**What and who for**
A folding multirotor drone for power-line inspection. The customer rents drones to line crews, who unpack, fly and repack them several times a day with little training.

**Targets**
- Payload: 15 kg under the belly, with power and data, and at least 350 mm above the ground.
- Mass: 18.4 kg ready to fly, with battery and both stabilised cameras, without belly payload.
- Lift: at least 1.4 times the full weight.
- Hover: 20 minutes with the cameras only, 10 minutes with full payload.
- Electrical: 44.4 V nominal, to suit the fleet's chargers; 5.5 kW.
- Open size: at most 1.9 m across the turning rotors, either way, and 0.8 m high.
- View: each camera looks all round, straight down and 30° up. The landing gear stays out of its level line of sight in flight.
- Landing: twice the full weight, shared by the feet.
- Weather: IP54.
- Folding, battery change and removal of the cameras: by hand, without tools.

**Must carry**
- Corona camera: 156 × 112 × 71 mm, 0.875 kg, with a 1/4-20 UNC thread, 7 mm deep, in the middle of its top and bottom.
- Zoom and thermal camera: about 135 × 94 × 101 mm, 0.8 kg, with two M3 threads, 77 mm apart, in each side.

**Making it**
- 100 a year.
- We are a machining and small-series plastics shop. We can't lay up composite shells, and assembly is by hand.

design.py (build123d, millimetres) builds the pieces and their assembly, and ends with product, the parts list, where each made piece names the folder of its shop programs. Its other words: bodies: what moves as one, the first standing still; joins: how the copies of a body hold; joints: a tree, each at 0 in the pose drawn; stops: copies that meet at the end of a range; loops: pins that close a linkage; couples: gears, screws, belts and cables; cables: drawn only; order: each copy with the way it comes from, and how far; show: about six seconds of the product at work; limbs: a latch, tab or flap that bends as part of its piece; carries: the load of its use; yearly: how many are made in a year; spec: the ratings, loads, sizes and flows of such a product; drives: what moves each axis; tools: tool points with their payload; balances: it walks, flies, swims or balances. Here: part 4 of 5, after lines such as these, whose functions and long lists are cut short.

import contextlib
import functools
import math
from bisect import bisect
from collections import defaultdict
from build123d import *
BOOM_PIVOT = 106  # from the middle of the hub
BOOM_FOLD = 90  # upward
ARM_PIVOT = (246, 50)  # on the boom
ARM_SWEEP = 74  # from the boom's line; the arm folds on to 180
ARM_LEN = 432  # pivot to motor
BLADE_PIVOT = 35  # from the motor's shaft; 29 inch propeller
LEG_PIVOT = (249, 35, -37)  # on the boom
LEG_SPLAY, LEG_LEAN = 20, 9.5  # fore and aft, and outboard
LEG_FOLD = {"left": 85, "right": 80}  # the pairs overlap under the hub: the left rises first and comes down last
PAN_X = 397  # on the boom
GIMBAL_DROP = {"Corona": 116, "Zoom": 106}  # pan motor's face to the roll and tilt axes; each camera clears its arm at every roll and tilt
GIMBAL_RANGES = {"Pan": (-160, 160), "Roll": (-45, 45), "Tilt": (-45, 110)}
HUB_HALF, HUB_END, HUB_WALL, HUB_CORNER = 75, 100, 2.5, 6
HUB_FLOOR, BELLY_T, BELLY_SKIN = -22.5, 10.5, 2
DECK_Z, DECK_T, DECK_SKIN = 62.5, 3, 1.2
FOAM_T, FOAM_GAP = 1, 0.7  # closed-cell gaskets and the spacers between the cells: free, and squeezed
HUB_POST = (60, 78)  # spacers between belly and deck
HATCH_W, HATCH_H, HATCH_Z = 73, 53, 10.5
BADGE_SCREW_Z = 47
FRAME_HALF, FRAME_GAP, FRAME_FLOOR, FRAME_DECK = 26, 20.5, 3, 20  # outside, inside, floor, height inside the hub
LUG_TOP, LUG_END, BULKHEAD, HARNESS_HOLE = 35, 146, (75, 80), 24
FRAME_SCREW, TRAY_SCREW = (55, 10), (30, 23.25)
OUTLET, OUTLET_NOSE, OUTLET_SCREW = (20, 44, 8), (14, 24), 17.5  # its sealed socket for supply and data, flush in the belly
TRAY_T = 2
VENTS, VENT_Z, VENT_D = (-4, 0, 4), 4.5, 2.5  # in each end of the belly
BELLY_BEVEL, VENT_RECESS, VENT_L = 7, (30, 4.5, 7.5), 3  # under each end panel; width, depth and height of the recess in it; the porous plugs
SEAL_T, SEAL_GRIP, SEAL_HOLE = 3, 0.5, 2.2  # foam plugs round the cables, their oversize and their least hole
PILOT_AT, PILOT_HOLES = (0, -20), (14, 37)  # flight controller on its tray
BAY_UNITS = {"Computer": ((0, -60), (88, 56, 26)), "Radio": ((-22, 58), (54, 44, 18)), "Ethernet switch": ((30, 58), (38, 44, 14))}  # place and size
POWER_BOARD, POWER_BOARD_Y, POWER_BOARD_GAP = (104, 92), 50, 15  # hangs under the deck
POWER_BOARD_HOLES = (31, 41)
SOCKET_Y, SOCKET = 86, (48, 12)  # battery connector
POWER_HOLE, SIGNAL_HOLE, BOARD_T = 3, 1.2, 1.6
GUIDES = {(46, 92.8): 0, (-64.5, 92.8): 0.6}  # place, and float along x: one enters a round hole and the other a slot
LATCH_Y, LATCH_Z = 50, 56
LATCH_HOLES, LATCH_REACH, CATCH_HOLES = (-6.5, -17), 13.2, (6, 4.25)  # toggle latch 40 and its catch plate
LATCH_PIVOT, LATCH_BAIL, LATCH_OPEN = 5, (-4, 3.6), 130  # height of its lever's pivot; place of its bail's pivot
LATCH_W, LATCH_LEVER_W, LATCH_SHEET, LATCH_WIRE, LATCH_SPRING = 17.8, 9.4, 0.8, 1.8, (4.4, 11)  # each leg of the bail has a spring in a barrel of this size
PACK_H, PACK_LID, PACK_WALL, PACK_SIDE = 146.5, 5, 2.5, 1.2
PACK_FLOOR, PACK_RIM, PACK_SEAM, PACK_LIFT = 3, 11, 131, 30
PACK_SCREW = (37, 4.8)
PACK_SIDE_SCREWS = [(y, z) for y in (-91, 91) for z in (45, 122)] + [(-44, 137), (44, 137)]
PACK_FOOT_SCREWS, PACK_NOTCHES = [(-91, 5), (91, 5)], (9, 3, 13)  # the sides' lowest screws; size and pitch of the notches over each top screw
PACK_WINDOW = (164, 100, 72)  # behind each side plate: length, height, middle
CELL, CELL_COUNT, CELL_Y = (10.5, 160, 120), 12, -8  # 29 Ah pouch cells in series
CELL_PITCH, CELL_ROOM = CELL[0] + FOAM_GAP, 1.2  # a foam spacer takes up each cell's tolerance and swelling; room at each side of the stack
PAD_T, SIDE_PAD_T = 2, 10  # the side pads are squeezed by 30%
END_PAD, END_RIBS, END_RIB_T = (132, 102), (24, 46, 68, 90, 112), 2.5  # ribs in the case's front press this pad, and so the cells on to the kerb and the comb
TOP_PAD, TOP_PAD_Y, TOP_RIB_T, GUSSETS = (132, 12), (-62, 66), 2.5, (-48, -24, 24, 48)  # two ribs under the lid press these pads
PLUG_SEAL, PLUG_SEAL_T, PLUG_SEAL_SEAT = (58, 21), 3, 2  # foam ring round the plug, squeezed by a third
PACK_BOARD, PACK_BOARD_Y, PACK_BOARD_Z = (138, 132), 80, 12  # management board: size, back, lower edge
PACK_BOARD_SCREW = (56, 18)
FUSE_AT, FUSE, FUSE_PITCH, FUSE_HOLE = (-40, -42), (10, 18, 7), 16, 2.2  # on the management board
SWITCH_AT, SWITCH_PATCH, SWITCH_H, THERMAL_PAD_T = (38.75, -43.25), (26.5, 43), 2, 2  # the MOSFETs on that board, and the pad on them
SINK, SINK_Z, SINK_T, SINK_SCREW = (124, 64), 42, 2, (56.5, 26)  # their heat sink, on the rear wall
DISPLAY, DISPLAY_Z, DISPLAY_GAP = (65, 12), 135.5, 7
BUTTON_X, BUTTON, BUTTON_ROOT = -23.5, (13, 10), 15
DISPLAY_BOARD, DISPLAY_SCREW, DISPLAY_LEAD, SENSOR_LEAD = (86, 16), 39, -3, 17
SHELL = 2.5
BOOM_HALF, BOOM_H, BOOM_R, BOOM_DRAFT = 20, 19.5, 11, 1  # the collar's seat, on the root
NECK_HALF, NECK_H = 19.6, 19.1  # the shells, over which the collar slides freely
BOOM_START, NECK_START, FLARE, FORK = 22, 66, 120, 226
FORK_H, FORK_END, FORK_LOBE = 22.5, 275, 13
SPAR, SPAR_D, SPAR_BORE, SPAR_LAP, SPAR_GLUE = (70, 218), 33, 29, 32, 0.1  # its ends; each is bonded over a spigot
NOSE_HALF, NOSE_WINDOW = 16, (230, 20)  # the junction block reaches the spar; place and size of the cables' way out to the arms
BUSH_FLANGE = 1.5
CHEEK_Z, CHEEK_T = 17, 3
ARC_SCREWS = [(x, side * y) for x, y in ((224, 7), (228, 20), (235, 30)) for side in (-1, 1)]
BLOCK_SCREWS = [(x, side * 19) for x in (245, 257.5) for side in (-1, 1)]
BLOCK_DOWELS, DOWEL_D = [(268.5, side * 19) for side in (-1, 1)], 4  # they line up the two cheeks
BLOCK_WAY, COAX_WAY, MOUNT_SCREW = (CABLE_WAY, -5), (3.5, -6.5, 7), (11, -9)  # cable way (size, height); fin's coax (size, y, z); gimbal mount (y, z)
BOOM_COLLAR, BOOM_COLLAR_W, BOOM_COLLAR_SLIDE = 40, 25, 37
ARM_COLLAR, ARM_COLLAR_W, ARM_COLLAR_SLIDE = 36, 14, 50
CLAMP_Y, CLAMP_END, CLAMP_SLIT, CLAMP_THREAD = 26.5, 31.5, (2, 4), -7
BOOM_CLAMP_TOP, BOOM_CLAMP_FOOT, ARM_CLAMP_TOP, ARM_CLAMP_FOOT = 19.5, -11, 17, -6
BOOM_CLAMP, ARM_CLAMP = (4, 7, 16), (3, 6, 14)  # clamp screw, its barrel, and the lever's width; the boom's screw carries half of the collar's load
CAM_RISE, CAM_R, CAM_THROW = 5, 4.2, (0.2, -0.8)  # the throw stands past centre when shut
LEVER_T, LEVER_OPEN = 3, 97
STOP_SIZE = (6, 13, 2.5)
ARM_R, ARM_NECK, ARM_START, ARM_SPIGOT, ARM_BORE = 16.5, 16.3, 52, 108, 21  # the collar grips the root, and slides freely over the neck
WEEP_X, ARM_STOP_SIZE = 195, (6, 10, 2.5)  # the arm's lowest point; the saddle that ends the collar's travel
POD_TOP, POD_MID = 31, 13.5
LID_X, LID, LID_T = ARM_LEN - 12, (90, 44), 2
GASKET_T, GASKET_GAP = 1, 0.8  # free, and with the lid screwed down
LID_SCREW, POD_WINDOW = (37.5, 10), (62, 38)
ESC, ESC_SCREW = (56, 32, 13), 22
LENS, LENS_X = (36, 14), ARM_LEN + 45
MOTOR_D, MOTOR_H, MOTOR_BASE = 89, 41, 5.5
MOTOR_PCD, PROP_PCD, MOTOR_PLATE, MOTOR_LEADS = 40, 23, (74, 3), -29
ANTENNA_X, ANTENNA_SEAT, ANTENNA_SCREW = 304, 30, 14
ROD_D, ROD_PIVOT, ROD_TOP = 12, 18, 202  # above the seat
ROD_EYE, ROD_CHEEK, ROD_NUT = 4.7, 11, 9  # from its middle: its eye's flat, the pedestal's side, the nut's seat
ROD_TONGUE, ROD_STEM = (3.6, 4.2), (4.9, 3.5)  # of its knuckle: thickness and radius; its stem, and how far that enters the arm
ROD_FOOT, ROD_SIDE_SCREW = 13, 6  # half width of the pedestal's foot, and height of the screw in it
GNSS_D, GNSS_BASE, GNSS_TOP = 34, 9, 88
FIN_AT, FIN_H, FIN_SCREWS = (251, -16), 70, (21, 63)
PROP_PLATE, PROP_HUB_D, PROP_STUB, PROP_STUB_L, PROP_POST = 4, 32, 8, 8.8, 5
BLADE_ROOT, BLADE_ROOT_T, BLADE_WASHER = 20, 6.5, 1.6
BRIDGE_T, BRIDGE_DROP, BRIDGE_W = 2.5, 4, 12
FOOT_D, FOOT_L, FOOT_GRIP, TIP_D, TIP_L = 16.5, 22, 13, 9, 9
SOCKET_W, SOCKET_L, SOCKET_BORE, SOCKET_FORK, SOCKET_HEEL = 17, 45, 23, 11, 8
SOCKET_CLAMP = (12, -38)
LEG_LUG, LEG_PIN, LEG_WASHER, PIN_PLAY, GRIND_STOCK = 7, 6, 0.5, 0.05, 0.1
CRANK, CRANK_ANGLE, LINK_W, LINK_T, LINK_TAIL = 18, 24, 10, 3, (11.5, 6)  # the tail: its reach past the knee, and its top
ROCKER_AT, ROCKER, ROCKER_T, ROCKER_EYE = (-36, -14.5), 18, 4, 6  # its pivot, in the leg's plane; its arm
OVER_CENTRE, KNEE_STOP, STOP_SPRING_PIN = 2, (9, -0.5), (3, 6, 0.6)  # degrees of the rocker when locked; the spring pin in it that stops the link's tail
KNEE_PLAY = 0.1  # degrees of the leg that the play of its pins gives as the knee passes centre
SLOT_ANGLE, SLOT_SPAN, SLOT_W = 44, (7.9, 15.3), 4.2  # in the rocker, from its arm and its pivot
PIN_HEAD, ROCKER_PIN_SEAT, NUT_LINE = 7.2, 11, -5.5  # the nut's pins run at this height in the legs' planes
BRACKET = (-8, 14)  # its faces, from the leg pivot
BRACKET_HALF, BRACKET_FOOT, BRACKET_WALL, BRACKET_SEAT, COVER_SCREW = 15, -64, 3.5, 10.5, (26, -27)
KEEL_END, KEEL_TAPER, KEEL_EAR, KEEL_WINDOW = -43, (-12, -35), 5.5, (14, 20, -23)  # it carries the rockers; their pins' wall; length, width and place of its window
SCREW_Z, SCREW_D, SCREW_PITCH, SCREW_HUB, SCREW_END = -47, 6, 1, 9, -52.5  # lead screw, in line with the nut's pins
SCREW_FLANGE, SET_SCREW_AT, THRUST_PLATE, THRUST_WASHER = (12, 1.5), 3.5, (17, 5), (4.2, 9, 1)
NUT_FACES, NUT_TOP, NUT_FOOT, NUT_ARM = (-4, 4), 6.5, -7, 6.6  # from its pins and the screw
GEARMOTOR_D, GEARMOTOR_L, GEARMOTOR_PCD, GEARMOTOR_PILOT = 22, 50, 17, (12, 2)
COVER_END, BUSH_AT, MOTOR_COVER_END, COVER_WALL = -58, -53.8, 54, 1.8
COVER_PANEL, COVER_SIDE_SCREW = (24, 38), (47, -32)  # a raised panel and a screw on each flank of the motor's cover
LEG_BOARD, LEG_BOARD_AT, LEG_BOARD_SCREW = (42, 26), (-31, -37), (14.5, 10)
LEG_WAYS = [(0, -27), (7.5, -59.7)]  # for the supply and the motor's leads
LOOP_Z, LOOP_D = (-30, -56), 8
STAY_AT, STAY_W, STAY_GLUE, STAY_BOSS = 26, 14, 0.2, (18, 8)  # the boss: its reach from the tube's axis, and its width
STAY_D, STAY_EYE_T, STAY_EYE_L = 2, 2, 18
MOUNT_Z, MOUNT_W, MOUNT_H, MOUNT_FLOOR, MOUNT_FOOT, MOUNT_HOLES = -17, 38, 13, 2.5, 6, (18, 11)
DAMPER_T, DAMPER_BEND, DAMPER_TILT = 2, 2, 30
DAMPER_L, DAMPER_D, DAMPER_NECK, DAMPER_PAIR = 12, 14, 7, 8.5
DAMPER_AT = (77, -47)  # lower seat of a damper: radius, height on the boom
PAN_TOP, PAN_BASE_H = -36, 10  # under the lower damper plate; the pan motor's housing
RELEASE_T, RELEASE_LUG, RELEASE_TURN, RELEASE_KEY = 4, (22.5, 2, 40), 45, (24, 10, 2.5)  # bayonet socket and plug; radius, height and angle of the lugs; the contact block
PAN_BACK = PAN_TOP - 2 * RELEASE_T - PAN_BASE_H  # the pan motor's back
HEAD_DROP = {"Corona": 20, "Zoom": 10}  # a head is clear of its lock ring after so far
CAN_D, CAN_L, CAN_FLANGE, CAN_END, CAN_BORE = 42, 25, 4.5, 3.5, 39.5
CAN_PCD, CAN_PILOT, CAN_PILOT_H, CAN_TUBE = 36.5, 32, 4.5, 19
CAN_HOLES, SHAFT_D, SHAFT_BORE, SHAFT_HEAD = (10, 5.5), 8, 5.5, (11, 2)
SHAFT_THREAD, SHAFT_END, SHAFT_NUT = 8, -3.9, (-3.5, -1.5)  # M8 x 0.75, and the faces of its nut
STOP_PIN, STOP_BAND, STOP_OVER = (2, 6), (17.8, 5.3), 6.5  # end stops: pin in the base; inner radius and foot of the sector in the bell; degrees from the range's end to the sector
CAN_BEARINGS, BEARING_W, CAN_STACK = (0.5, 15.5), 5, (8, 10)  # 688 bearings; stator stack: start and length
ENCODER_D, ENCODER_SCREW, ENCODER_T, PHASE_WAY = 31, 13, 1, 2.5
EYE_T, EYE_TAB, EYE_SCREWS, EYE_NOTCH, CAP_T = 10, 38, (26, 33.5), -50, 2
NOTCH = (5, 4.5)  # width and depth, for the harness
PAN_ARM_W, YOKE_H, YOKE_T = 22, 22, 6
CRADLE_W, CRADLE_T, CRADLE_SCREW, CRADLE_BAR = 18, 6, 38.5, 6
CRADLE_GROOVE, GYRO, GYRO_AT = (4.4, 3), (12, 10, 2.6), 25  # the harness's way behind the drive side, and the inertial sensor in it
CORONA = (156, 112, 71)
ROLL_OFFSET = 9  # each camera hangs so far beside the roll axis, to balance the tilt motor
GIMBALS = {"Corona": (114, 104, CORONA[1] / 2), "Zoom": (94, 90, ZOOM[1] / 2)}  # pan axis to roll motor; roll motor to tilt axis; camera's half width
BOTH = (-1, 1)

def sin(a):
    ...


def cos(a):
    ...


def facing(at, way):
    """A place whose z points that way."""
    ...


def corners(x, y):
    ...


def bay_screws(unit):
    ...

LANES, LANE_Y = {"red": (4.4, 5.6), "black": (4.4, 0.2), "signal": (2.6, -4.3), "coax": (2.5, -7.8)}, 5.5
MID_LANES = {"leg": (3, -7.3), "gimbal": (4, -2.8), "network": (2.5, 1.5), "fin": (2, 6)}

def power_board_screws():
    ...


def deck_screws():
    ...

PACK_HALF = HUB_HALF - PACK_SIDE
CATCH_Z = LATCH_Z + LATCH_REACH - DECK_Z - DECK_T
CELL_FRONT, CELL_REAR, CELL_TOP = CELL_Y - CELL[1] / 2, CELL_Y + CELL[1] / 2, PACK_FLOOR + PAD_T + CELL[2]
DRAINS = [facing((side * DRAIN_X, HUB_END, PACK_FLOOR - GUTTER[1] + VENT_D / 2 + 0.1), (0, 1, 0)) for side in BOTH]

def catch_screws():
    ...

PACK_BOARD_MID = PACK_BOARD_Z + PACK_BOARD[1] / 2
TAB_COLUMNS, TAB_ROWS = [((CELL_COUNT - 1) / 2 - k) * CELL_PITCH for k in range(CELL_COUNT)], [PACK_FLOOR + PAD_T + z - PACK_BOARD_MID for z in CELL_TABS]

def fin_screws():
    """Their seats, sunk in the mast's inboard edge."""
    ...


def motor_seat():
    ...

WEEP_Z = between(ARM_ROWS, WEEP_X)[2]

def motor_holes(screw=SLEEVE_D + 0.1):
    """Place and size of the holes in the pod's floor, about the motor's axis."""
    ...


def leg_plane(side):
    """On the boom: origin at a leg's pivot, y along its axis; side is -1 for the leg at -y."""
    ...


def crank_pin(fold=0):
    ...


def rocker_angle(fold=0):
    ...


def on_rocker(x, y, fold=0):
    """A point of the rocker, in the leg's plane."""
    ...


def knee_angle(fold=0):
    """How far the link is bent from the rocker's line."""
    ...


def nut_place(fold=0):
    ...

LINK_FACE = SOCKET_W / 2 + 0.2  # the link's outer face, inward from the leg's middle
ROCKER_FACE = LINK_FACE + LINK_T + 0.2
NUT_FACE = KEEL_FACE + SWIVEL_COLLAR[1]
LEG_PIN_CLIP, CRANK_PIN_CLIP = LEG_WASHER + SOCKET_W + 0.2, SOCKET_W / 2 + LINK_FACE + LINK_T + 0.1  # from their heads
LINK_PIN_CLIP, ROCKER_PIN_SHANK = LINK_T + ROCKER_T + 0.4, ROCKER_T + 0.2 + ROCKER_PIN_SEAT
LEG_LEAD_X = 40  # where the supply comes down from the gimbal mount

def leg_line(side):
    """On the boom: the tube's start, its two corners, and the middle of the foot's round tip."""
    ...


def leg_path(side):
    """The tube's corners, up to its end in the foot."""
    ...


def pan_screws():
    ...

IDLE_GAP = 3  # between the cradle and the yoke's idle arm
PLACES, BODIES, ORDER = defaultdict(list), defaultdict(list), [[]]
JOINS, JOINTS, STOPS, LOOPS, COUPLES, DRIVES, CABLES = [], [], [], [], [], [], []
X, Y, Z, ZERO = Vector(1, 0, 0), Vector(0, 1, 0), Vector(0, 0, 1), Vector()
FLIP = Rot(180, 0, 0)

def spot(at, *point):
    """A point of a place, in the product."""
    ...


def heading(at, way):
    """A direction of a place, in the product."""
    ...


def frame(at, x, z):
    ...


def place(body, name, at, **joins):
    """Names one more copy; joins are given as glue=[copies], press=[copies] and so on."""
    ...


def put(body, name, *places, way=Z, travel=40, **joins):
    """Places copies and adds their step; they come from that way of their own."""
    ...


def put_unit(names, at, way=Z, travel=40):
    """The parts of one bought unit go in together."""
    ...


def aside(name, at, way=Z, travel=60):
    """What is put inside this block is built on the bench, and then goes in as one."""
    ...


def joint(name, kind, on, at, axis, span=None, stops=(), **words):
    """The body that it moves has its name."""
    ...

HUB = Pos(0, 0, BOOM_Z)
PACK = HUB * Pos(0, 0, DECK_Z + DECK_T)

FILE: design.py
def fit_hub():
    """The housing, its anchors and the payload's socket are bedded in polyurethane sealant."""
    bottom = HUB_FLOOR - BELLY_T
    belly = put("hub", "Belly plate", HUB)
    put("hub", "Vent plug", *[HUB * facing((x, end * (HUB_END - VENT_RECESS[1] - VENT_L), bottom + VENT_Z), end * Y) for x in VENTS for end in BOTH], travel=15, glue=[belly])
    for unit, (at, _) in BAY_UNITS.items():
        put("hub", unit, HUB * Pos(*at, bottom + BELLY_SKIN))
        put("hub", "Button screw M3x6", *[HUB * Pos(x, y, bottom) * FLIP for x, y in bay_screws(unit)])
    put("hub", "Payload socket", HUB * Pos(0, 0, bottom), glue=[belly])
    put("hub", "Countersunk screw M3x8", *[HUB * Pos(0, end * OUTLET_SCREW, bottom) * FLIP for end in BOTH])
    put("hub", "Hub standoff", *[HUB * Pos(x, y, HUB_FLOOR) for x, y in corners(*HUB_POST)])
    put("hub", "Countersunk screw M3x16", *[HUB * Pos(x, y, bottom) * FLIP for x, y in corners(*HUB_POST)])
    cross = put("hub", "Cross frame", HUB, travel=100)
    put("hub", "Boom seal", *[HUB * Rot(0, 0, turn) * frame((BULKHEAD[0], 0, 0), Y, X) for turn in (0, 180)], way=-Z, travel=6, glue=[cross])
    put("hub", "Cap screw M4x12", *[HUB * Pos(x, y, HUB_FLOOR + FRAME_FLOOR) for x, y in corners(*FRAME_SCREW)], travel=60)
    tray = HUB * Pos(0, 0, FRAME_DECK)
    with aside("avionics", tray):
        put("hub", "Avionics tray", tray)
        put("hub", "Flight controller", tray * Pos(*PILOT_AT, TRAY_T))
        put("hub", "Button screw M3x6", *[tray * Pos(*PILOT_AT) * Pos(x, y) * FLIP for x, y in corners(*PILOT_HOLES)])
    put("hub", "Button screw M3x8", *[tray * Pos(x, y, TRAY_T) for x, y in corners(*TRAY_SCREW)])
    with aside("housing", HUB, travel=100):
        housing = put("hub", "Hub housing", HUB, glue=[belly, cross])
        put("hub", "Latch anchor", *[HUB * Pos(0, y) * Rot(0, 0, 90 - 90 * x) for x, y in corners(1, LATCH_Y)], way=-X, travel=20, glue=[housing])
    with aside("hatch", HUB, -Y, 40):
        hatch = put("hub", "Hatch", HUB, snap=[housing])
        put("hub", "Hatch gasket", HUB * frame((0, 2 - HUB_END, HATCH_Z), -X, Y), glue=[hatch])
    put("hub", "Tapping screw 2.2x4.5", HUB * facing((0, -HUB_END, BADGE_SCREW_Z), -Y))


def close_hub():
    """The deck goes on once the leads from booms and bays are plugged into the power board; each has 100 mm of slack for this."""
    deck = HUB * Pos(0, 0, DECK_Z)
    board = deck * Pos(0, POWER_BOARD_Y, -POWER_BOARD_GAP - BOARD_T)
    with aside("deck", deck):
        power = put("hub", "Power board", board)
        plug = put("hub", "Battery plug", deck * Pos(0, SOCKET_Y, DECK_T), solder=[power])
        put("hub", "Board standoff", *[deck * Pos(x, y, -POWER_BOARD_GAP) for x, y in power_board_screws()])
        put("hub", "Button screw M3x6", *[board * Pos(x, y) * FLIP for x, y in corners(*POWER_BOARD_HOLES)])
        with aside("deck plate", deck):
            top = put("hub", "Deck plate", deck, glue=[plug])
            put("hub", "Guide pin", *[deck * Pos(x, y, DECK_T) for x, y in GUIDES])
            put("hub", "Countersunk screw M3x8", *[deck * Pos(x, y) * FLIP for x, y in GUIDES])
            put("hub", "Hub gasket", deck * Pos(0, 0, -FOAM_T), way=-Z, glue=[top])
        put("hub", "Countersunk screw M3x8", *[deck * Pos(x, y, DECK_T) for x, y in power_board_screws()])
    put("hub", "Countersunk screw M3x8", *[deck * Pos(x, y, DECK_T) for x, y in deck_screws()])


def on_side(at, side, x, y, z):
    """A place on the flank of hub or battery, with x up and z outward."""
    return at * frame((side * x, y, z), Z, side * X)


DISPLAY_FACE = PACK * frame((0, -HUB_END, DISPLAY_Z), X, -Y)
PACK_BOARD_AT = PACK * frame((0, PACK_BOARD_Y, PACK_BOARD_MID), -X, Y)


def fit_latch(name, at):
    lever, bail = f"{name} lever", f"{name} bail"
    unit = [place("hub", "Latch base", at), place(lever, "Latch lever", at), place(bail, "Latch bail", at)]
    ORDER[-1].append({"put": unit, "path": [heading(at, 2 * X), heading(at, 30 * Z)]})
    put("hub", "Button screw M2.5x5", *[at * Pos(hole, 0, LATCH_SHEET) for hole in LATCH_HOLES])
    ORDER[-1][-1]["aside"] = {unit[1]: heading(at, -30 * X)}  # the lever is swung open for its screws
    joint(lever, "hinge", "hub", at * Pos(0, 0, LATCH_PIVOT), Y, (0, LATCH_OPEN), after={bail: LATCH_OPEN}, holds_by=unit[1::-1])
    joint(bail, "hinge", lever, at * Pos(LATCH_BAIL[0], 0, LATCH_BAIL[1]), -Y, (0, LATCH_OPEN), slack=True, after={"battery": PACK_LIFT})


def fit_battery():
    """Base, lid, sides, socket, heat sink and outer screws are bedded in silicone sealant, which keeps the rain out and is cut to open the pack."""
    with aside("battery", PACK):
        base = put("battery", "Battery base", PACK)
        pad = put("battery", "Cell pad", PACK * Pos(0, CELL_Y, PACK_FLOOR), glue=[base])
        with aside("cell stack", PACK, travel=160):
            cells, spacer = [], []
            for k, x in enumerate(TAB_COLUMNS):
                foot = PACK * Pos(-x, CELL_Y, PACK_FLOOR + PAD_T)
                cells.append(put("battery", "Mirrored cell" if k % 2 else "Cell", foot, way=X, glue=[pad, *spacer]))
                if k < CELL_COUNT - 1:
                    spacer = [put("battery", "Cell spacer", foot * frame(((CELL_PITCH - FOAM_T) / 2, 0, CELL[2] / 2), Y, X), glue=cells[-1:])]
            put("battery", "End pad", PACK * frame((0, CELL_FRONT, sum(END_RIBS) / len(END_RIBS)), X, -Y), glue=cells)
            put("battery", "Top pad", *[PACK * Pos(0, y, CELL_TOP) for y in TOP_PAD_Y], glue=cells)
            with aside("management board", PACK, Y):
                board = put("battery", "Battery board", PACK_BOARD_AT, solder=cells)
                put("battery", "Battery socket", PACK * Pos(0, SOCKET_Y), way=Y, solder=[board], glue=[base])
                put("battery", "Pack fuse", PACK_BOARD_AT * Pos(*FUSE_AT, BOARD_T), solder=[board])
        put("battery", "Tapping screw 2.9x6.5", *[PACK * facing((side * PACK_BOARD_SCREW[0], PACK_BOARD_Y + BOARD_T, PACK_BOARD_SCREW[1]), Y) for side in BOTH])
        put("battery", "Plug seal", PACK * Pos(0, SOCKET_Y, PLUG_SEAL_SEAT - PLUG_SEAL_T), way=-Z, glue=[base])
        case = put("battery", "Battery case", PACK, travel=160, glue=[base])
        put("battery", "Tapping screw 2.9x9.5", *[PACK * facing((x, y, PACK_SCREW[1]), (0, y, 0)) for x, y in corners(PACK_SCREW[0], HUB_END)], glue=[case])
        put("battery", "Vent plug", *[PACK * at * Pos(0, 0, -VENT_L) for at in DRAINS], travel=15, glue=[case])
        rear = PACK * frame((0, HUB_END, SINK_Z), -X, Y)
        with aside("heat sink", rear):
            sink = put("battery", "Heat sink", rear, glue=[case])
            put("battery", "Thermal pad", PACK_BOARD_AT * Pos(*SWITCH_AT, BOARD_T + SWITCH_H), way=-Z, glue=[sink])
        put("battery", "Tapping screw 2.9x9.5", *[rear * Pos(x, y, SINK_T) for x, y in corners(*SINK_SCREW)])
        with aside("display", DISPLAY_FACE):
            bezel = put("battery", "Battery bezel", PACK, glue=[case])
            window = put("battery", "Display window", DISPLAY_FACE, glue=[bezel])
            put("battery", "Key membrane", DISPLAY_FACE * Pos(0, 0, 1), glue=[bezel, window])
            put("battery", "Power button", DISPLAY_FACE * Pos(BUTTON_X, 0, -1), way=-Z, glue=[bezel])
            put("battery", "Light guide", DISPLAY_FACE * Pos(0, 0, -1), way=-Z, glue=[bezel])
            back = DISPLAY_FACE * Pos(0, 0, -1 - DISPLAY_GAP - BOARD_T)
            put("battery", "Display board", back, way=-Z)
            put("battery", "Tapping screw 2.2x6.5", *[back * Pos(side * DISPLAY_SCREW, 0) * FLIP for side in BOTH])
        lid = put("battery", "Battery lid", PACK, glue=[case, bezel])
        for side in BOTH:
            flank = PACK * frame((side * PACK_HALF, 0, 0), side * Y, side * X)
            with aside(f"battery side {side + 2}", flank):
                sheet = put("battery", "Battery side", flank, glue=[case, lid])
                put("battery", "Clinch nut M2.5", *[flank * Pos(y, z) * FLIP for y, z in catch_screws()], press=[sheet])
                put("battery", "Side pad", flank * Pos(0, PACK_WINDOW[2]) * FLIP, glue=[sheet])
            put("battery", "Tapping screw 2.2x6.5", *[flank * Pos(y, z, PACK_SIDE) for y, z in PACK_SIDE_SCREWS[:4] + PACK_FOOT_SCREWS], glue=[sheet])
            put("battery", "Tapping screw 2.2x9.5", *[flank * Pos(y, z, PACK_SIDE) for y, z in PACK_SIDE_SCREWS[4:]], glue=[sheet])
            put("battery", "Catch plate", *[on_side(PACK, side, HUB_HALF, end * LATCH_Y, CATCH_Z) for end in BOTH])
            put("battery", "Button screw M2.5x4", *[on_side(PACK, side, HUB_HALF + LATCH_SHEET, y, z) for y, z in catch_screws()])
    latches = {f"latch {k + 1}": on_side(HUB, x, HUB_HALF, y, LATCH_Z) for k, (x, y) in enumerate(corners(1, LATCH_Y))}
    for name, at in latches.items():
        fit_latch(name, at)
    opened = {f"{name} {part}": LATCH_OPEN for name in latches for part in ("bail", "lever")}
    joint("battery", "slide", "hub", PACK * Pos(0, SOCKET_Y), Z, (0, PACK_LIFT), [(base, "Deck plate-1")], comes_out=True, after=opened, holds_by="hand")


def fit_collar(link, piece, at, width, top, way, travel):
    """A collar with its cam lever; gives the collar's copy."""
    lock, lever = f"{link} collar", f"{link} lever"
    pin = at * Pos(width / 2, CLAMP_Y, top + CAM_RISE)
    barrel, (screw, d, _) = ("Boom lever barrel", BOOM_CLAMP) if piece == "Boom" else ("Lever barrel", ARM_CLAMP)
    with aside(lock, at, way, travel):
        collar = put(lock, f"{piece} collar", at)
        with aside(lever, pin):
            cam = put(lever, f"{piece} lever", pin)
            put(lock, barrel, pin * frame(ZERO, Z, X))
        put(lock, f"Button screw M{screw}x30", pin * Pos(0, 0, d / 2 - 1))
    joint(lever, "hinge", lock, pin, -X, (0, LEVER_OPEN), [(cam, collar)] * 2, holds_by=[cam, collar])
    return collar


def fit_boom(boom, at):
    """Gives the junction block's copy and the upper shell's."""
    with aside(boom, at, X, 200):
        block = put(boom, "Junction block", at)
        put(boom, "Dowel 4x40", *[at * Pos(x, y, -CHEEK_Z - CHEEK_T) for x, y in BLOCK_DOWELS], travel=50, press=[block])
        spar = put(boom, "Boom spar", at * facing((SPAR[0], 0, 0), X), way=-Z, glue=[block])
        shells = []
        for half in (at * FLIP, at):
            cheek = put(boom, "Cheek plate", half * Pos(0, 0, CHEEK_Z))
            shells.append(put(boom, "Boom shell", half, glue=[*shells, cheek, spar]))
            put(boom, "Sleeve 4x7", *[half * Pos(x, y, FORK_H - SHELL) for x, y in BLOCK_SCREWS], glue=shells[-1:])
            put(boom, "Button screw M3x6", *[half * Pos(x, y, FORK_H) for x, y in ARC_SCREWS])
        put(boom, "Button screw M4x12", *[at * Pos(x, y, FORK_H) for x, y in BLOCK_SCREWS])
        collar = fit_collar(boom, "Boom", at * Pos(BOOM_COLLAR + BOOM_COLLAR_W, 0) * Rot(0, 0, 180), BOOM_COLLAR_W, BOOM_CLAMP_TOP, X, 70)
        stop = BOOM_COLLAR + BOOM_COLLAR_W + BOOM_COLLAR_SLIDE + STOP_SIZE[0] / 2
        stops = put(boom, "Collar stop", *[at * frame((stop, side * NECK_HALF, 0), X, side * Y) for side in BOTH], glue=shells)
        root = put(boom, "Boom root", at, way=-X, travel=80, glue=[*shells, spar])
    for side in BOTH:
        bush = at * facing((0, side * (FRAME_HALF + 0.1), 0), side * Y)
        put(boom, "Boom bush", bush)
        put(boom, "Button screw M6x16", bush * Pos(0, 0, BUSH_FLANGE))
    joint(boom, "hinge", "hub", at, -Y, (0, BOOM_FOLD), [(root, "Cross frame-1")] * 2, after={f"{boom} collar": BOOM_COLLAR_SLIDE})
    joint(f"{boom} collar", "slide", boom, at, X, (0, BOOM_COLLAR_SLIDE), [(collar, "Cross frame-1"), (collar, stops[0])], after={f"{boom} lever": LEVER_OPEN}, holds_by=[collar, root])
    return block, shells[1]


# The bar of each propeller, from its arm; each blade, from the bar's end that carries it
FOLDED = {1: (125, (58, -129)), -1: (-34, (-141, 36))}
BLADE_SWING = {1: (-149.5, 158.8), -1: (-158.8, 149.5)}  # its trailing edge meets the bridge, its leading edge the post

def fit_rotor(name, arm, seat, side):
    rotor, (bar, blades) = f"{name} rotor", FOLDED[side]
    base, bell = place(arm, "Motor base", seat), place(rotor, "Motor bell", seat * Rot(0, 0, bar))
    put_unit([base, place(arm, "Motor windings", seat), bell], seat, -Z)
    put(arm, "Cap screw M4x12", *[seat * Pos(*hole, SHELL + MOTOR_PLATE[1]) for hole, _ in motor_holes()[:4]])
    face = seat * Rot(0, 0, bar) * Pos(0, 0, -MOTOR_H)
    hub = put(rotor, "Propeller hub", face, way=-Z)
    put(rotor, "Countersunk screw M3x8", *[face * Rot(0, 0, 45 + 90 * k) * Pos(PROP_PCD / 2, 0, -PROP_PLATE) * FLIP for k in range(4)])
    stubs = [face * Rot(0, 0, 180 * k) * Pos(BLADE_PIVOT, 0, -PROP_PLATE) for k in range(2)]
    put(rotor, "Nylon washer M8", *[stub * FLIP for stub in stubs])
    bridge = f"Propeller bridge-{len(PLACES['Propeller hub'])}"
    for k, (stub, angle) in enumerate(zip(stubs, blades)):
        body = f"{name} blade {k + 1}"
        blade = put(body, "Blade CCW" if side > 0 else "Blade CW", stub * Pos(0, 0, -BLADE_WASHER - BLADE_ROOT_T / 2) * Rot(0, 0, angle), way=-Z)
        washer = put(rotor, "Wave washer M8", stub * Pos(0, 0, -BLADE_WASHER - BLADE_ROOT_T) * FLIP)
        joint(body, "hinge", rotor, stub, Z, [end - angle for end in BLADE_SWING[side]], [(blade, bridge), (blade, hub)][::side], holds_by=[washer, blade], after={f"{name} blade {2 - k}": -blades[1 - k]})
    put(rotor, "Propeller bridge", face * Pos(0, 0, -PROP_PLATE - PROP_STUB_L), way=-Z)
    put(rotor, "Button screw M4x12", *[stub * Pos(0, 0, -PROP_STUB_L - BRIDGE_T) * FLIP for stub in stubs])
    joint(rotor, "hinge", arm, seat, side * Z, after={f"{name} blade {k + 1}": -angle for k, angle in enumerate(blades)})
    DRIVES.append({"joint": rotor, "by": [base, bell], "rated": 3.5, "peak": 5.5, "speed": 26700})  # 44 and 70 A; 3,500 rpm and 3.4 N m hover at full load, 4,450 rpm lift 140 N


def fit_antenna(name, arm, shell, seat, rod):
    """A radio rod that folds, or a satellite antenna; its foot, its screws and the rod's stem are bedded in sealant."""
    foot = put(arm, "Rod pedestal" if rod else "GNSS base", seat, glue=[shell])
    put(arm, "Tapping screw 2.9x9.5", *[seat * Pos(side * ANTENNA_SCREW, 0, 3) for side in BOTH])
    if rod:
        put(arm, "Tapping screw 2.2x6.5", seat * facing((0, ROD_FOOT, ROD_SIDE_SCREW), Y))
        hinge, body = seat * Pos(0, 0, ROD_PIVOT), f"{name} antenna"
        whip = place(body, "Rod antenna", hinge)
        put_unit([place(arm, "Rod knuckle", hinge, glue=[foot, shell]), whip], hinge)
        washers = put(arm, "Friction washer", *[hinge * frame((0, side * ROD_EYE, 0), X, side * Y) for side in BOTH], way=X)
        put(arm, "Button screw M3x25", hinge * facing((0, ROD_CHEEK, 0), Y))
        put(arm, "Lock nut M3", hinge * facing((0, -ROD_NUT, 0), -Y))
        joint(body, "hinge", arm, hinge, Y, (0, 90), [(whip, foot)] * 2, holds_by=[washers[0], whip])
    else:
        put(arm, "GNSS antenna", seat * Pos(0, 0, GNSS_BASE + 4), glue=[foot])
        put(arm, "GNSS radome", seat * Pos(0, 0, GNSS_BASE), travel=90, glue=[foot])


def arm_place(at, side):
    return at * Pos(ARM_PIVOT[0], side * ARM_PIVOT[1]) * Rot(0, 0, side * ARM_SWEEP)


def fit_arm(name, boom, boom_at, side, block, shell):
    arm, at = f"{name} arm", arm_place(boom_at, side)
    seat, lid = at * motor_seat(), at * Pos(LID_X, 0, POD_TOP + GASKET_GAP)
    with aside(arm, at, X, 100):
        root = put(arm, "Arm root", at)
        band = at * Pos(ARM_COLLAR, 0) if side < 0 else at * Pos(ARM_COLLAR + ARM_COLLAR_W, 0) * Rot(0, 0, 180)
        collar = fit_collar(arm, "Arm", band, ARM_COLLAR_W, ARM_CLAMP_TOP, -side * X, 80)
        put(arm, "Arm seal", at * frame((ARM_SPIGOT - SEAL_T, 0, 0), Y, X), travel=10, glue=[root])
        with aside(f"{name} lower shell", at, -Z, 40):
            bottom = put(arm, "Arm bottom", at, glue=[root])
            put(arm, "Lower spar cap", at, glue=[bottom, root])
            put(arm, "Vent plug", at * Pos(WEEP_X, 0, WEEP_Z), way=-Z, travel=15, glue=[bottom])
            put(arm, "Sleeve 4x7", *[seat * Pos(*hole) for hole, _ in motor_holes()[:4]], glue=[bottom])
        put(arm, "Motor plate", seat * Pos(0, 0, SHELL), glue=[bottom])
        with aside(f"{name} upper shell", at, Z, 40):
            top = put(arm, "Arm top", at, glue=[root, bottom])
            put(arm, "Upper spar cap", at, way=-Z, glue=[top, root])
        wrap = place(arm, "Neck wrap", at * facing((ARM_START, 0, 0), X), glue=[top, bottom])
        ORDER[-1].append({"put": [wrap], "in_place": "wound"})
        stop = put(arm, "Arm stop", at * Pos(ARM_COLLAR + ARM_COLLAR_W + ARM_COLLAR_SLIDE + ARM_STOP_SIZE[0] / 2, 0), glue=[wrap])
        nose = at * frame((LENS_X, 0, POD_MID), Y, X)
        with aside(f"{name} lamp", nose):
            lens = put(arm, "Lamp lens", nose, glue=[top, bottom])
            put(arm, "Lamp", nose, way=-Z, glue=[lens])
        fit_rotor(name, arm, seat, side)
        put(arm, "Pod gasket", lid * Pos(0, 0, -GASKET_T))
        with aside(f"{name} lid", lid):
            put(arm, "Pod lid", lid)
            put(arm, "Speed controller", lid, way=-Z)
            put(arm, "Button screw M3x6", *[lid * Pos(end * ESC_SCREW, 0, LID_T) for end in BOTH])
        put(arm, "Tapping screw 2.9x9.5", *[lid * Pos(x, y, LID_T) for x, y in corners(*LID_SCREW)])
        fit_antenna(name, arm, top, at * Pos(ANTENNA_X, 0, ANTENNA_SEAT), side > 0)
    for end in BOTH:
        bush = at * facing((0, 0, end * (FORK_H + 0.1)), end * Z)
        put(arm, "Arm bush", bush)
        put(arm, "Button screw M5x16", bush * Pos(0, 0, BUSH_FLANGE))
    joint(arm, "hinge", boom, at, side * Z, (0, 180 - ARM_SWEEP), [(root, block), (top, shell)], after={f"{boom} collar": BOOM_COLLAR_SLIDE, boom: BOOM_FOLD, f"{arm} collar": ARM_COLLAR_SLIDE, f"{name} rotor": 18}, holds_by=[collar, block])
    joint(f"{arm} collar", "slide", arm, at, X, (0, ARM_COLLAR_SLIDE), [(collar, block), (collar, stop)], after={f"{arm} lever": LEVER_OPEN}, holds_by=[collar, root])


SCREW_TURNS = {end: int((nut_place() - nut_place(fold)) / SCREW_PITCH * 360) for end, fold in LEG_FOLD.items()}  # degrees in a stroke
BOOMS_DOWN = {f"{end} boom": 0 for end in LEG_FOLD}  # the legs move only with the booms locked


def stay_place(side):
    """On the boom: the stay's clamp, with z along the leg and x inboard, square to the stay."""
    _, hip, knee, _ = leg_line(side)
    along = (knee - hip).normalized()
    return frame(hip + along * STAY_AT, Y.cross(along), along)


def stay_eye(side):
    """On the boom: the stay's eye, with z along the wire."""
    at = stay_place(side)
    return frame(Vector(spot(at, STAY_BOSS[0] + STAY_EYE_T / 2, 0, 0)), Vector(heading(at, X)).cross(-side * Y), -side * Y)


def fit_knee(name, boom, at, side, end, bracket):
    """Rocker and link go on as one, before the leg's socket."""
    rocker, link, swivel, out, a = f"{name} rocker", f"{name} link", f"{name} swivel", side * Y, rocker_angle() + SLOT_ANGLE
    pivot, knee, crank, stop, pin = (Vector(x, 0, z) for x, z in (ROCKER_AT, on_rocker(ROCKER, 0), crank_pin(), on_rocker(*KNEE_STOP), (nut_place(), NUT_LINE)))
    seat = at * frame(pin - NUT_FACE * out, (cos(a), 0, sin(a)), out)
    put(swivel, "Swivel pin", seat, travel=15)
    with aside(f"{name} knee", at, out, 30):
        arm = put(rocker, "Rocker", at * frame(pivot - (ROCKER_FACE + ROCKER_T / 2) * out + ROCKER_T / 2 * Y, knee - pivot, -Y))
        stop_pin = put(rocker, "Spring pin 3x6", at * frame(stop - (ROCKER_FACE + STOP_SPRING_PIN[1] / 2) * out, -Z, out), press=[arm])
        brace = put(link, "Leg link", at * frame(crank - (LINK_FACE + LINK_T / 2) * out - LINK_T / 2 * Y, knee - crank, Y), way=side * Z)
        head = at * frame(knee - (LINK_FACE - 0.1) * out, pivot - knee, out)
        put(rocker, "Link pin", head, press=[arm])
        put(rocker, "E-clip 4", head * Pos(0, 0, -LINK_PIN_CLIP - 0.7), way=-X, travel=10)
    put(boom, "Rocker pin", at * facing(pivot - (ROCKER_FACE - 0.1) * out, out), press=[bracket])
    joint(rocker, "hinge", boom, at * Pos(pivot), -Y)
    joint(link, "hinge", rocker, at * Pos(knee), Y, (0, math.ceil(knee_angle(LEG_FOLD[end]) - knee_angle())), [(brace, stop_pin)])
    joint(swivel, "slide", rocker, seat, -X, (0, math.ceil(10 * ((pin - pivot).length - (pin - pivot).Z)) / 10))
    LOOPS.append({"between": [swivel, f"{end} nut"], "at": spot(seat, 0, 0, 0), "axis": heading(at, Y)})
    LOOPS.append({"between": [link, f"{name} leg"], "at": spot(at, *crank), "axis": heading(at, Y)})


def fit_leg(name, boom, boom_at, side, end, bracket):
    leg, at = f"{name} leg", boom_at * leg_plane(side)
    socket = at * Rot(0, -LEG_LEAN, 0)
    fit_knee(name, boom, at, side, end, bracket)
    fork = put(leg, "Leg socket", socket, way=-Z)
    pin = at * frame((0, side * (SOCKET_W / 2 + LEG_WASHER), 0), X, side * Y)
    put(leg, "Leg washer", pin * Pos(0, 0, -LEG_WASHER))
    put(leg, "Leg pin", pin)
    put(leg, "E-clip 4", pin * Pos(0, 0, -LEG_PIN_CLIP - 0.7), way=-X, travel=10)
    crank = at * frame((crank_pin()[0], side * SOCKET_W / 2, crank_pin()[1]), Z, side * Y)
    put(leg, "Crank pin", crank)
    put(leg, "E-clip 4", crank * Pos(0, 0, -CRANK_PIN_CLIP - 0.7), way=-X, travel=10)
    joint(leg, "hinge", boom, at, Y, (-KNEE_PLAY, LEG_FOLD[end]), [(fork, bracket)])
    *_, knee, tip = leg_path(side)
    foot, stay = boom_at * facing(tip, knee - tip), boom_at * stay_place(side)
    with aside(leg, socket, -Z):
        tube = put(leg, "Leg A" if side < 0 else "Leg B", boom_at, clamp=[fork])
        ORDER[-1].append({"put": [place(leg, "Stay clamp", stay, glue=[tube])], "along": tube})
        cup = put(leg, "Leg foot", foot, way=-Z, glue=[tube])
        put(leg, "Foot tip", foot * Pos(0, 0, FOOT_GRIP - FOOT_L), way=-Z, glue=[cup])
        put(leg, "Stay eye", boom_at * stay_eye(side), way=Y)
        put(leg, "Button screw M3x8", stay * facing((STAY_BOSS[0] + STAY_EYE_T, 0, 0), X))
    put(leg, "Cap screw M3x16", socket * facing((SOCKET_CLAMP[0], SOCKET_W / 2, SOCKET_CLAMP[1]), Y))


def fit_gear(end, boom, boom_at, names):
    """Silicone sealant closes the motor's cover and the holes for its leads, and grease the gap round the lead screw's hub."""
    at, screw, nut = boom_at * Pos(LEG_PIVOT[0], 0), f"{end} lead screw", f"{end} nut"
    face = at * frame((BRACKET[0] + BRACKET_WALL, 0, SCREW_Z), Z, -X)
    wall = face * Pos(0, 0, BRACKET_WALL)
    hub, crosshead = wall * Pos(0, 0, THRUST_WASHER[2]), at * Pos(nut_place(), 0)
    with aside(f"{end} gear", at, -Z):
        bracket = put(boom, "Leg bracket", at)
        motor = [place(boom, "Gearmotor", face), place(screw, "Gearmotor shaft", face)]
        put_unit(motor, face, -Z)
        put(boom, "Thrust washer", wall, glue=[bracket])
        spindle = put(screw, "Lead screw", hub)
        put(screw, "Set screw M3x3", hub * facing((4.5, 0, SET_SCREW_AT), X), travel=10)
        put(boom, "Thrust plate", wall, travel=55)
        put(boom, "Button screw M2.5x12", *[wall * Rot(0, 0, 45 + 90 * k) * Pos(GEARMOTOR_PCD / 2, 0, THRUST_PLATE[1]) for k in range(4)])
        with aside(nut, at, -X, 40):
            head = put(nut, "Drive nut", crosshead)
            put(nut, "Limit magnet", crosshead * Pos(0, 0, SCREW_Z + NUT_TOP - 2), glue=[head])
        for side in BOTH:
            fit_leg(names[side], boom, boom_at, side, end, bracket)
        with aside(f"{end} drive cover", at, -X):
            cover = put(boom, "Drive cover", at)
            put(boom, "Flanged bush", at * facing((BUSH_AT, 0, SCREW_Z), X), travel=20, glue=[cover])
            board = at * Pos(LEG_BOARD_AT[0], 0, LEG_BOARD_AT[1])
            put(boom, "Leg board", board)
            put(boom, "Tapping screw 2.2x6.5", *[board * Pos(k * LEG_BOARD_SCREW[0], k * LEG_BOARD_SCREW[1], 1) for k in BOTH])
        put(boom, "Cable sleeve", at * Pos(COVER_END, 0, sum(LOOP_Z) / 2), way=-X, glue=[cover])
        put(boom, "Button screw M3x8", *[at * facing((BRACKET[0] - 2.5, side * COVER_SCREW[0], COVER_SCREW[1]), -X) for side in BOTH])
    put(boom, "Cap screw M4x25", *[boom_at * Pos(x, y, HUB_FLOOR - BRACKET_SEAT) * FLIP for x, y in BLOCK_SCREWS], travel=26)
    put(boom, "Motor cover", at, way=X)
    put(boom, "Tapping screw 2.2x4.5", *[at * facing((COVER_SIDE_SCREW[0], side * (BRACKET_HALF + 2), COVER_SIDE_SCREW[1]), side * Y) for side in BOTH], travel=12)
    put(boom, "Button screw M3x8", *[at * facing((BRACKET[1] + 2.5, side * COVER_SCREW[0], COVER_SCREW[1]), X) for side in BOTH])
    first = {"left lead screw": SCREW_TURNS["left"]} if end == "right" else {}
    joint(screw, "hinge", boom, face, -Z, (0, SCREW_TURNS[end]), after={**BOOMS_DOWN, **first})
    joint(nut, "slide", boom, face, Z, (0, SCREW_TURNS[end] / 360 * SCREW_PITCH))
    COUPLES.append({"follows": nut, "drive": screw, "ratio": SCREW_PITCH / 360, "between": [head, spindle]})
    DRIVES.append({"joint": screw, "by": motor, "rated": 0.07, "peak": 0.2, "speed": 2400})


def fit_bearing(size, fixed, turning, at, way):
    put_unit([place(fixed, f"Bearing {size} outer ring", at), place(turning, f"Bearing {size} inner ring", at)], at, way, 20)


def fit_axis(name, on, at, turn, axis, way):
    """One gimbal motor; its bell is turned so far on its base."""
    bell, span = at * Rot(0, 0, turn), GIMBAL_RANGES[axis]
    with aside(f"{name} motor", at, way):
        base = put(on, "Axis base", at)
        put(on, "Dowel 2x6", at * Pos(0, -CAN_PCD / 2, CAN_STACK[0] - 0.8 - STOP_PIN[1]), press=[base])
        put(on, "Lead sleeve", at * Pos(0, ENCODER_SCREW, -CAN_PILOT_H), way=-Z, travel=15, glue=[base])
        fit_bearing(688, on, name, at * Pos(0, 0, CAN_BEARINGS[0]), -Z)
        put(name, "Spacer 8x10", at * Pos(0, 0, CAN_BEARINGS[0] + BEARING_W))
        fit_bearing(688, on, name, at * Pos(0, 0, CAN_BEARINGS[1]), Z)
        stator = put(on, "Axis stator", at, glue=[base])
        with aside(f"{name} bell", at):
            can = put(name, "Axis bell", bell)
            put(name, "Axis shaft", bell, press=[can])
            magnets = put(name, "Axis magnets", bell, way=-Z, glue=[can])
            put(name, f"{axis} stop", at * Rot(0, 0, STOP_OVER - 90 - span[0]), way=-Z, glue=[can, magnets])
            put(name, "Spacer 8x1", at * Pos(0, 0, CAN_L - CAN_END - 1), way=-Z)
        put(name, "Spacer 8x2", at * Pos(0, 0, SHAFT_NUT[1]), way=-Z)
        nut = put(name, "Round nut", at * Pos(0, 0, SHAFT_NUT[1]) * FLIP)
        put(name, "Encoder magnet", at * Pos(0, 0, SHAFT_NUT[0] - 0.5), way=-Z, glue=[nut])
        board = at * Pos(0, 0, -CAN_PILOT_H) * FLIP
        put(on, "Encoder board", board)
        put(on, "Pan screw M2x5", *[board * Pos(side * ENCODER_SCREW, 0, ENCODER_T) for side in BOTH])
    joint(name, "hinge", on, at, Z, span)
    DRIVES.append({"joint": name, "by": [stator, magnets], "rated": 0.16, "peak": 0.45, "speed": 120})
    return bell * Pos(0, 0, CAN_L)


def fit_link(name, link, face, thickness, bushed=True):
    if bushed:
        put(name, "Cable bush 7x4", face * Pos(0, 0, SHAFT_HEAD[1] + 0.1), travel=10, glue=[link])
    put(name, "Countersunk screw M2.5x10", *[face * Pos(x, y, thickness) for x, y in corners(*CAN_HOLES)], travel=15)


def fit_eye(name, on, at, axis):
    """A roll or tilt motor in its eye, under its cap."""
    back = at * Pos(0, 0, -EYE_T) * FLIP
    put(on, "Axis eye", at)
    face = fit_axis(name, on, at, 90, axis, Z)
    put(on, "Axis cap", back)
    put(on, "Button screw M2.5x16", *[back * Rot(0, 0, 135 + 180 * k) * Pos(CAN_PCD / 2, 0, CAP_T) for k in range(2)])
    return face


def gimbal_places(boom_at, camera):
    """The backs of pan, roll and tilt motor, and the middle of the camera."""
    back, reach, half = GIMBALS[camera]
    pan = boom_at * Pos(PAN_X, 0, PAN_BACK)
    line = pan * Pos(-back, 0, -CAN_L - GIMBAL_DROP[camera])
    middle = line * Pos(CAN_L + reach, ROLL_OFFSET)
    return pan * FLIP, line * frame(ZERO, Z, X), middle * frame((0, -half - CRADLE_T - CAN_L, 0), -X, Y), middle


def fit_gimbal(camera, boom, boom_at):
    pan, roll, tilt = (f"{camera.lower()} {axis}" for axis in ("pan", "roll", "tilt"))
    pan_at, roll_at, tilt_at, middle = gimbal_places(boom_at, camera)
    half, mount = GIMBALS[camera][2], boom_at * Pos(PAN_X, 0, MOUNT_Z)
    channel = put(boom, "Mount arm", mount, way=X)
    put(boom, "Cable bush 11x6", boom_at * facing((FORK_END, 0, BLOCK_WAY[1]), X), travel=10, glue=[channel])
    put(boom, "Cap screw M4x12", *[boom_at * facing((FORK_END + MOUNT_FOOT, side * MOUNT_SCREW[0], MOUNT_SCREW[1]), X) for side in BOTH])
    put(boom, "Gimbal controller", mount * Pos(0, 0, MOUNT_FLOOR))
    upper = put(boom, "Upper damper plate", mount * Pos(0, 0, -DAMPER_T), way=-Z)
    put(boom, "Cable bush 11x4.5", mount * Pos(0, 0, -DAMPER_T), way=-Z, glue=[upper])
    put(boom, "Button screw M3x10", *[mount * Pos(x, y, -DAMPER_T) * FLIP for x, y in corners(*MOUNT_HOLES)])
    pads = [boom_at * Pos(PAN_X, 0) * Rot(0, 0, 45 + 90 * k) * Pos(DAMPER_AT[0], 0, DAMPER_AT[1]) * Rot(0, -DAMPER_TILT, 0) for k in range(4)]
    dampers = put(boom, "Damper", *[pad * Pos(0, side * DAMPER_PAIR) for pad in pads for side in BOTH], way=-Z, snap=[upper])
    head, lock, release = f"{camera.lower()} head", f"{camera.lower()} lock", boom_at * Pos(PAN_X, 0, PAN_TOP - RELEASE_T)
    with aside(f"{camera.lower()} quick release", mount, -Z):
        lower = put(boom, "Lower damper plate", boom_at * Pos(PAN_X, 0, PAN_TOP), snap=dampers)
        put(boom, "Cable bush 11x4.5", boom_at * Pos(PAN_X, 0, PAN_TOP), glue=[lower])
        socket, ring = place(boom, "Release socket", release), place(lock, f"{camera} lock ring", release)
        put_unit([socket, ring], release, -Z)
        put(boom, "Button screw M2.5x5", *[release * Pos(*at, RELEASE_T + DAMPER_T) for at in pan_screws()])
    ORDER[-1].append({"put": [place(boom, "Tether", pad, tie=dampers[2 * k:2 * k + 2]) for k, pad in enumerate(pads)], "in_place": "threaded"})
    with aside(head, mount, -Z):
        plug = put(head, "Release plug", release)
        put(head, "Pan housing", pan_at * FLIP, way=-Z)
        face = fit_axis(pan, head, pan_at, 0, "Pan", Z)
        put(head, "Button screw M2.5x16", *[release * Pos(*at, -RELEASE_LUG[1]) for at in pan_screws()])
        fit_link(pan, put(pan, f"{camera} pan arm", face * FLIP, way=-Z), face, YOKE_T)
        with aside(f"{roll} axis", roll_at, Z, 30):
            face = fit_eye(roll, pan, roll_at, "Roll")
        put(pan, "Countersunk screw M3x10", *[roll_at * Pos(x, 0, -EYE_T) * FLIP for x in EYE_SCREWS])
        fork = put(roll, f"{camera} yoke", middle * Pos(-GIMBALS[camera][1], 0), way=X)
        fit_link(roll, fork, face, YOKE_T)
        with aside(f"{tilt} axis", tilt_at, Z, 30):
            face = fit_eye(tilt, roll, tilt_at, "Tilt")
            driven = middle * frame((0, -half - CRADLE_T, 0), Z, -Y)
            bar = put(tilt, "Cradle drive side", driven, way=-Z)
            fit_link(tilt, bar, face, CRADLE_T, bushed=False)
            put(tilt, "Inertial sensor", driven * Pos(GYRO_AT, 0, CRADLE_GROOVE[1] - CRADLE_T) * FLIP, glue=[bar])
        put(roll, "Countersunk screw M3x10", *[tilt_at * Pos(x, 0, -EYE_T) * FLIP for x in EYE_SCREWS])
        idle = middle * frame((0, half + CRADLE_T, 0), Z, Y)
        with aside(f"{camera.lower()} camera", middle, -Z, 120):
            put(tilt, f"{camera} camera", middle)
            for turn in (Rot(), FLIP) if camera == "Corona" else ():
                put(tilt, "Cradle bar", middle * turn * Pos(0, 0, CORONA[2] / 2))
                put(tilt, "Camera screw", middle * turn * Pos(0, 0, CORONA[2] / 2 + CRADLE_BAR))
            put(tilt, "Cradle idle side", idle)
            put(tilt, "Button screw M3x12", *[idle * Pos(side * CRADLE_SCREW, 0) for side in BOTH])
        put(tilt, "Button screw M3x12", *[middle * facing((0, -half - CRADLE_T, side * CRADLE_SCREW), -Y) for side in BOTH])
        put(tilt, "Spacer 3x5", idle, travel=20)
        fit_bearing(623, roll, tilt, idle * Pos(0, 0, IDLE_GAP + 1), Z)
        put(tilt, "Shim 3x5", idle * Pos(0, 0, IDLE_GAP + 5))
        put(tilt, "Button screw M3x12", idle * Pos(0, 0, IDLE_GAP + 5.5))
        put(roll, "Idle cap", idle * Pos(0, 0, IDLE_GAP + YOKE_T), glue=[fork])
    joint(lock, "hinge", boom, release, Z, (0, RELEASE_TURN), holds_by=[ring, socket])
    joint(head, "slide", boom, release, -Z, (0, HEAD_DROP[camera]), [(plug, socket)], comes_out=True, after={lock: RELEASE_TURN}, holds_by=[ring, plug])


# Each end of the aircraft: its boom's place, its camera, and the names of its corners at -y and +y of the boom
ENDS = {"right": (HUB * Pos(BOOM_PIVOT, 0), "Corona", {-1: "front right", 1: "rear right"}), "left": (HUB * Rot(0, 0, 180) * Pos(BOOM_PIVOT, 0), "Zoom", {-1: "rear left", 1: "front left"})}


def fit_all():
    fit_hub()
    for end, (at, camera, names) in ENDS.items():
        boom = f"{end} boom"
        block, shell = fit_boom(boom, at)
        for side in BOTH:
            fit_arm(names[side], boom, at, side, block, shell)
        fit_gear(end, boom, at, names)
        if end == "left":
            with aside("fin", at):
                fin = put(boom, "Fin housing", at * Pos(*FIN_AT, FORK_H), glue=[shell])
                put(boom, "Fin antenna", at * Pos(*FIN_AT, FORK_H), way=-Z, travel=70, glue=[fin])
                put(boom, "Tapping screw 2.2x4.5", *[at * Pos(*FIN_AT, FORK_H) * seat for seat in fin_screws()])
        fit_gimbal(camera, boom, at)
    close_hub()
    fit_battery()


fit_all()


# ---- Electrics
# Main rail, 44.4 V (50.4 V full), 125 A at full load and 240 A for seconds, where the flight controller caps it: twelve cells, then the 250 A fuse, shunts and the cooled MOSFETs of the
#   battery board that stop charge and discharge (cell monitor, gate driver, two thermistors), then the 240 A blade connector and the power board.
# The button boots the cell monitor from the lowest cell. While the connector's presence contact is made, 5 ohms charge the speed controllers'
#   capacitors; the MOSFETs close only once the rail is within 8 V of the pack. A freewheel diode and a suppressor on each board take the turn-off.
#   The data contact tells the flight controller charge, cell voltages and temperatures, so that it turns home long before the monitor would trip.
# 24 V 5 A (gimbals), 12 V 5 A (avionics), 12 V 5 A (legs) and 5 V 3 A (flight controller): step-down converters on the power board, each behind
#   its fuse. Each outlet that shares a rail has a fuse of its own. Every lead plugs into that board's underside.
# Rotors, 4 x 31 A at full load and 60 A for seconds: an 80 A speed controller in each pod, on a red and a black 10 AWG lead (XT60) and a CAN cable;
#   three phase leads to the motor, and 12 V to the lamp. No brakes or encoders.
# Legs, 2 x 1.6 A peak at 12 V: an H-bridge and two Hall sensors on each leg board, on one 3 mm cable; the motor's lead runs through the sleeve.
#   Each board has a two-way serial line of its own to the flight controller, which gives it its end position, and moves the right pair only
#   while the left one reports that it is up.
# Centre payload, 3 A of the main rail behind its fuse: the belly's socket takes that and CAN from the power board, and Ethernet from the switch.
# Gimbals, 2 x 2.5 A peak at 24 V: a controller on each mount, on one 4 mm cable and an Ethernet lead. A sleeved harness through the quick release's
#   contacts and the hollow shafts reaches each encoder board (phases on 2 A plugs), the inertial sensor on the cradle, and the camera (24 V,
#   Ethernet). Its cores are 28 AWG (0.7 across) for phases and supply and 32 AWG (0.45) for signals: 8 + 16 in the pan shaft, 5 + 12 in the roll
#   shaft and 2 + 8 in the tilt shaft. The plugs' housings are pushed on after it is threaded.
# Computer, radio and switch take 12 V and the flight controller 5 V from the power board. Ethernet joins the switch to the computer, the radio and
#   the gimbals, and a serial lead the computer to the flight controller. A coax runs from the radio to each rod, and from the computer to the others.
# The button on the battery opens the MOSFET switch, which cuts every drive; in the air the pilot's cut-off stops the rotors over CAN.
HARNESS = {"pan": 3.5, "roll": 3, "tilt": 2.4}
BOARD_UNDER = DECK_Z - POWER_BOARD_GAP - BOARD_T
BAY_TOPS = {unit: HUB_FLOOR - BELLY_T + BELLY_SKIN + size[2] for unit, (_, size) in BAY_UNITS.items()}
BOOM_LEADS = {"leg": (45, 43), "gimbal": (44, 51)}  # where cables leave the power board, toward either boom
HUB_LEADS = {"Computer": (-22, 8), "Radio": (-45, 59), "Ethernet switch": (44, 59), "Payload": (-44, 67), "Flight controller": (26, 17)}
ROTOR_PLUG, ROTOR_PLUG_PITCH = (42.5, 9, 9.4), 7.2  # middle of the first XT60 and the step to the second; from a plug's red contact to its black one


def power_lead(east, rear, lane):
    return east * ROTOR_PLUG[0] + (0.5 - lane) * ROTOR_PLUG_PITCH, ROTOR_PLUG[1] + ROTOR_PLUG[2] * rear


def signal_lead(east, rear):
    return east * (46 - 9 * rear), 33


def via(body, at, *points):
    """Points of a cable on one body; each is a place and a direction."""
    return [[body, spot(at, *point), heading(at, Vector(way).normalized())] for point, way in points]


def cable(d, colour, *stretches):
    CABLES.append({"d": d, "finish": f"{colour} rubber", "through": [point for stretch in stretches for point in stretch]})


def into_boom(boom, at, y, z):
    """Through the bulkhead, the pivot's fork and the boom, in one lane."""
    return via("hub", at, ((BULKHEAD[0] - BOOM_PIVOT - 3, y, z), X), ((-BOOM_H, y, z), X)) + via(boom, at, ((16, y, z), X), ((FLARE, y, z), X), ((180, y, z), X))


def by_window(start, z, aside=0):
    """From a place in the hub, down or up beside the frame and in by its window."""
    x, y, height = start
    way = Z if height < 0 else -Z
    return via("hub", HUB, (start, way), *([((x, y, 14), way)] if height > 0 else []), ((x + aside, math.copysign(FRAME_HALF - 3, y), z), (0, -y, 0)))

def wire_arm(name, boom, boom_at, side, east):
    arm, at = f"{name} arm", arm_place(boom_at, side)
    esc, rear = LID_X - ESC[0] / 2, side * east > 0
    for k, (lane, (d, z)) in enumerate(LANES.items()):
        if lane == "coax":
            source = by_window((22 * east - 20, 48, BAY_TOPS["Radio"]), z, 14 * (east > 0)) if side > 0 else by_window((east * 36, -44, BAY_TOPS["Computer"]), 5)
        elif lane == "signal":
            source = by_window((*signal_lead(east, rear), BOARD_UNDER), z)
        else:
            source = via("hub", HUB, ((*power_lead(east, rear, k), BOARD_UNDER), -Z))
        pivot = via(boom, boom_at, ((SPAR[1], side * LANE_Y, z), X), ((NOSE_WINDOW[0], side * NOSE_HALF, z), (1, side * 3, 0)), ((236, side * 30, z), (1, side * 2, 0))) + via(arm, at, ((16, 0, z), X), ((ARM_SPIGOT, 0, z), X), ((190, 0, z), X))
        if lane == "coax":
            end = via(arm, at, ((262, 6, 8), (3, 0, 1)), ((ANTENNA_X, 0, ANTENNA_SEAT - 8), Z), ((ANTENNA_X, 0, ANTENNA_SEAT + (-ROD_STEM[1] if side > 0 else GNSS_BASE + 3)), Z))
        else:
            end = via(arm, at, ((280, -6, POD_MID + z), X), ((330, -6, POD_MID + z), X), ((esc, 4.6 * (k - 1), 21.5), X))
        cable(d, "red" if lane == "red" else "black", source, into_boom(boom, boom_at, side * LANE_Y, z), pivot, end)
    under = POD_TOP + GASKET_GAP - ESC[2]
    for x, y in ((-1.5, -1.6), (-1.5, 1.6), (1.3, 0)):
        cable(3, "black", via(arm, at, ((ARM_LEN + MOTOR_LEADS + x, y, under), -Z)), via(arm, at * motor_seat(), ((MOTOR_LEADS + x, y, 0), -Z)))
    cable(1.5, "black", via(arm, at, ((esc + ESC[0], 0, under + 2), X), ((LENS_X - 1.6, 0, POD_MID), X)))


def wire_gear(boom, boom_at, names, east):
    at, turn = boom_at * Pos(LEG_PIVOT[0], 0), LEG_LEAD_X + 3
    top, (d, low) = LEG_WAYS[0][1], MID_LANES["leg"]
    cable(d, "black", by_window((east * BOOM_LEADS["leg"][0], BOOM_LEADS["leg"][1], BOARD_UNDER), low), into_boom(boom, boom_at, 0, low),
          via(boom, at, ((turn - 10, 0, low), X), ((turn, 0, (low + top) / 2), -Z), ((turn - 10, 0, top), -X), ((BRACKET[0] - 6, 0, top), -X)))
    reach, (y, z) = COVER_END - 8, LEG_WAYS[1]
    cable(2.2, "black", via(boom, at, ((BUSH_AT + 5, 0, LOOP_Z[0]), -X), ((reach, 0, LOOP_Z[0]), -X), ((reach - (LOOP_Z[0] - LOOP_Z[1]) / 2, 0, sum(LOOP_Z) / 2), -Z), ((reach, 0, LOOP_Z[1]), X),
                            ((BUSH_AT, 0, LOOP_Z[1]), X), ((KEEL_END, y, z), X), ((BRACKET[1], y, z), X), ((40, y, z), X), ((47.5, 1, SCREW_Z - 7.3), -Y)))
    stay = [point for side in BOTH for point in via(f"{names[side]} leg", boom_at * stay_eye(side), ((0, 0, STAY_EYE_L), -side * Z))]
    CABLES.append({"d": STAY_D, "finish": "stainless steel", "through": stay})  # keeps the legs from spreading, and carries no current


def into_eye(body, at):
    """In by the notch to the encoder board's plug; and from there through the shaft."""
    notch, z = Vector(cos(EYE_NOTCH), sin(EYE_NOTCH), 0), NOTCH[1] / 2 - EYE_T
    plug = (tuple(notch * 6.5 + z * Z), -notch)
    return via(body, at, (tuple(notch * 22 + z * Z), -notch), plug), via(body, at, plug, ((0, 0, z + 6.5), Z))
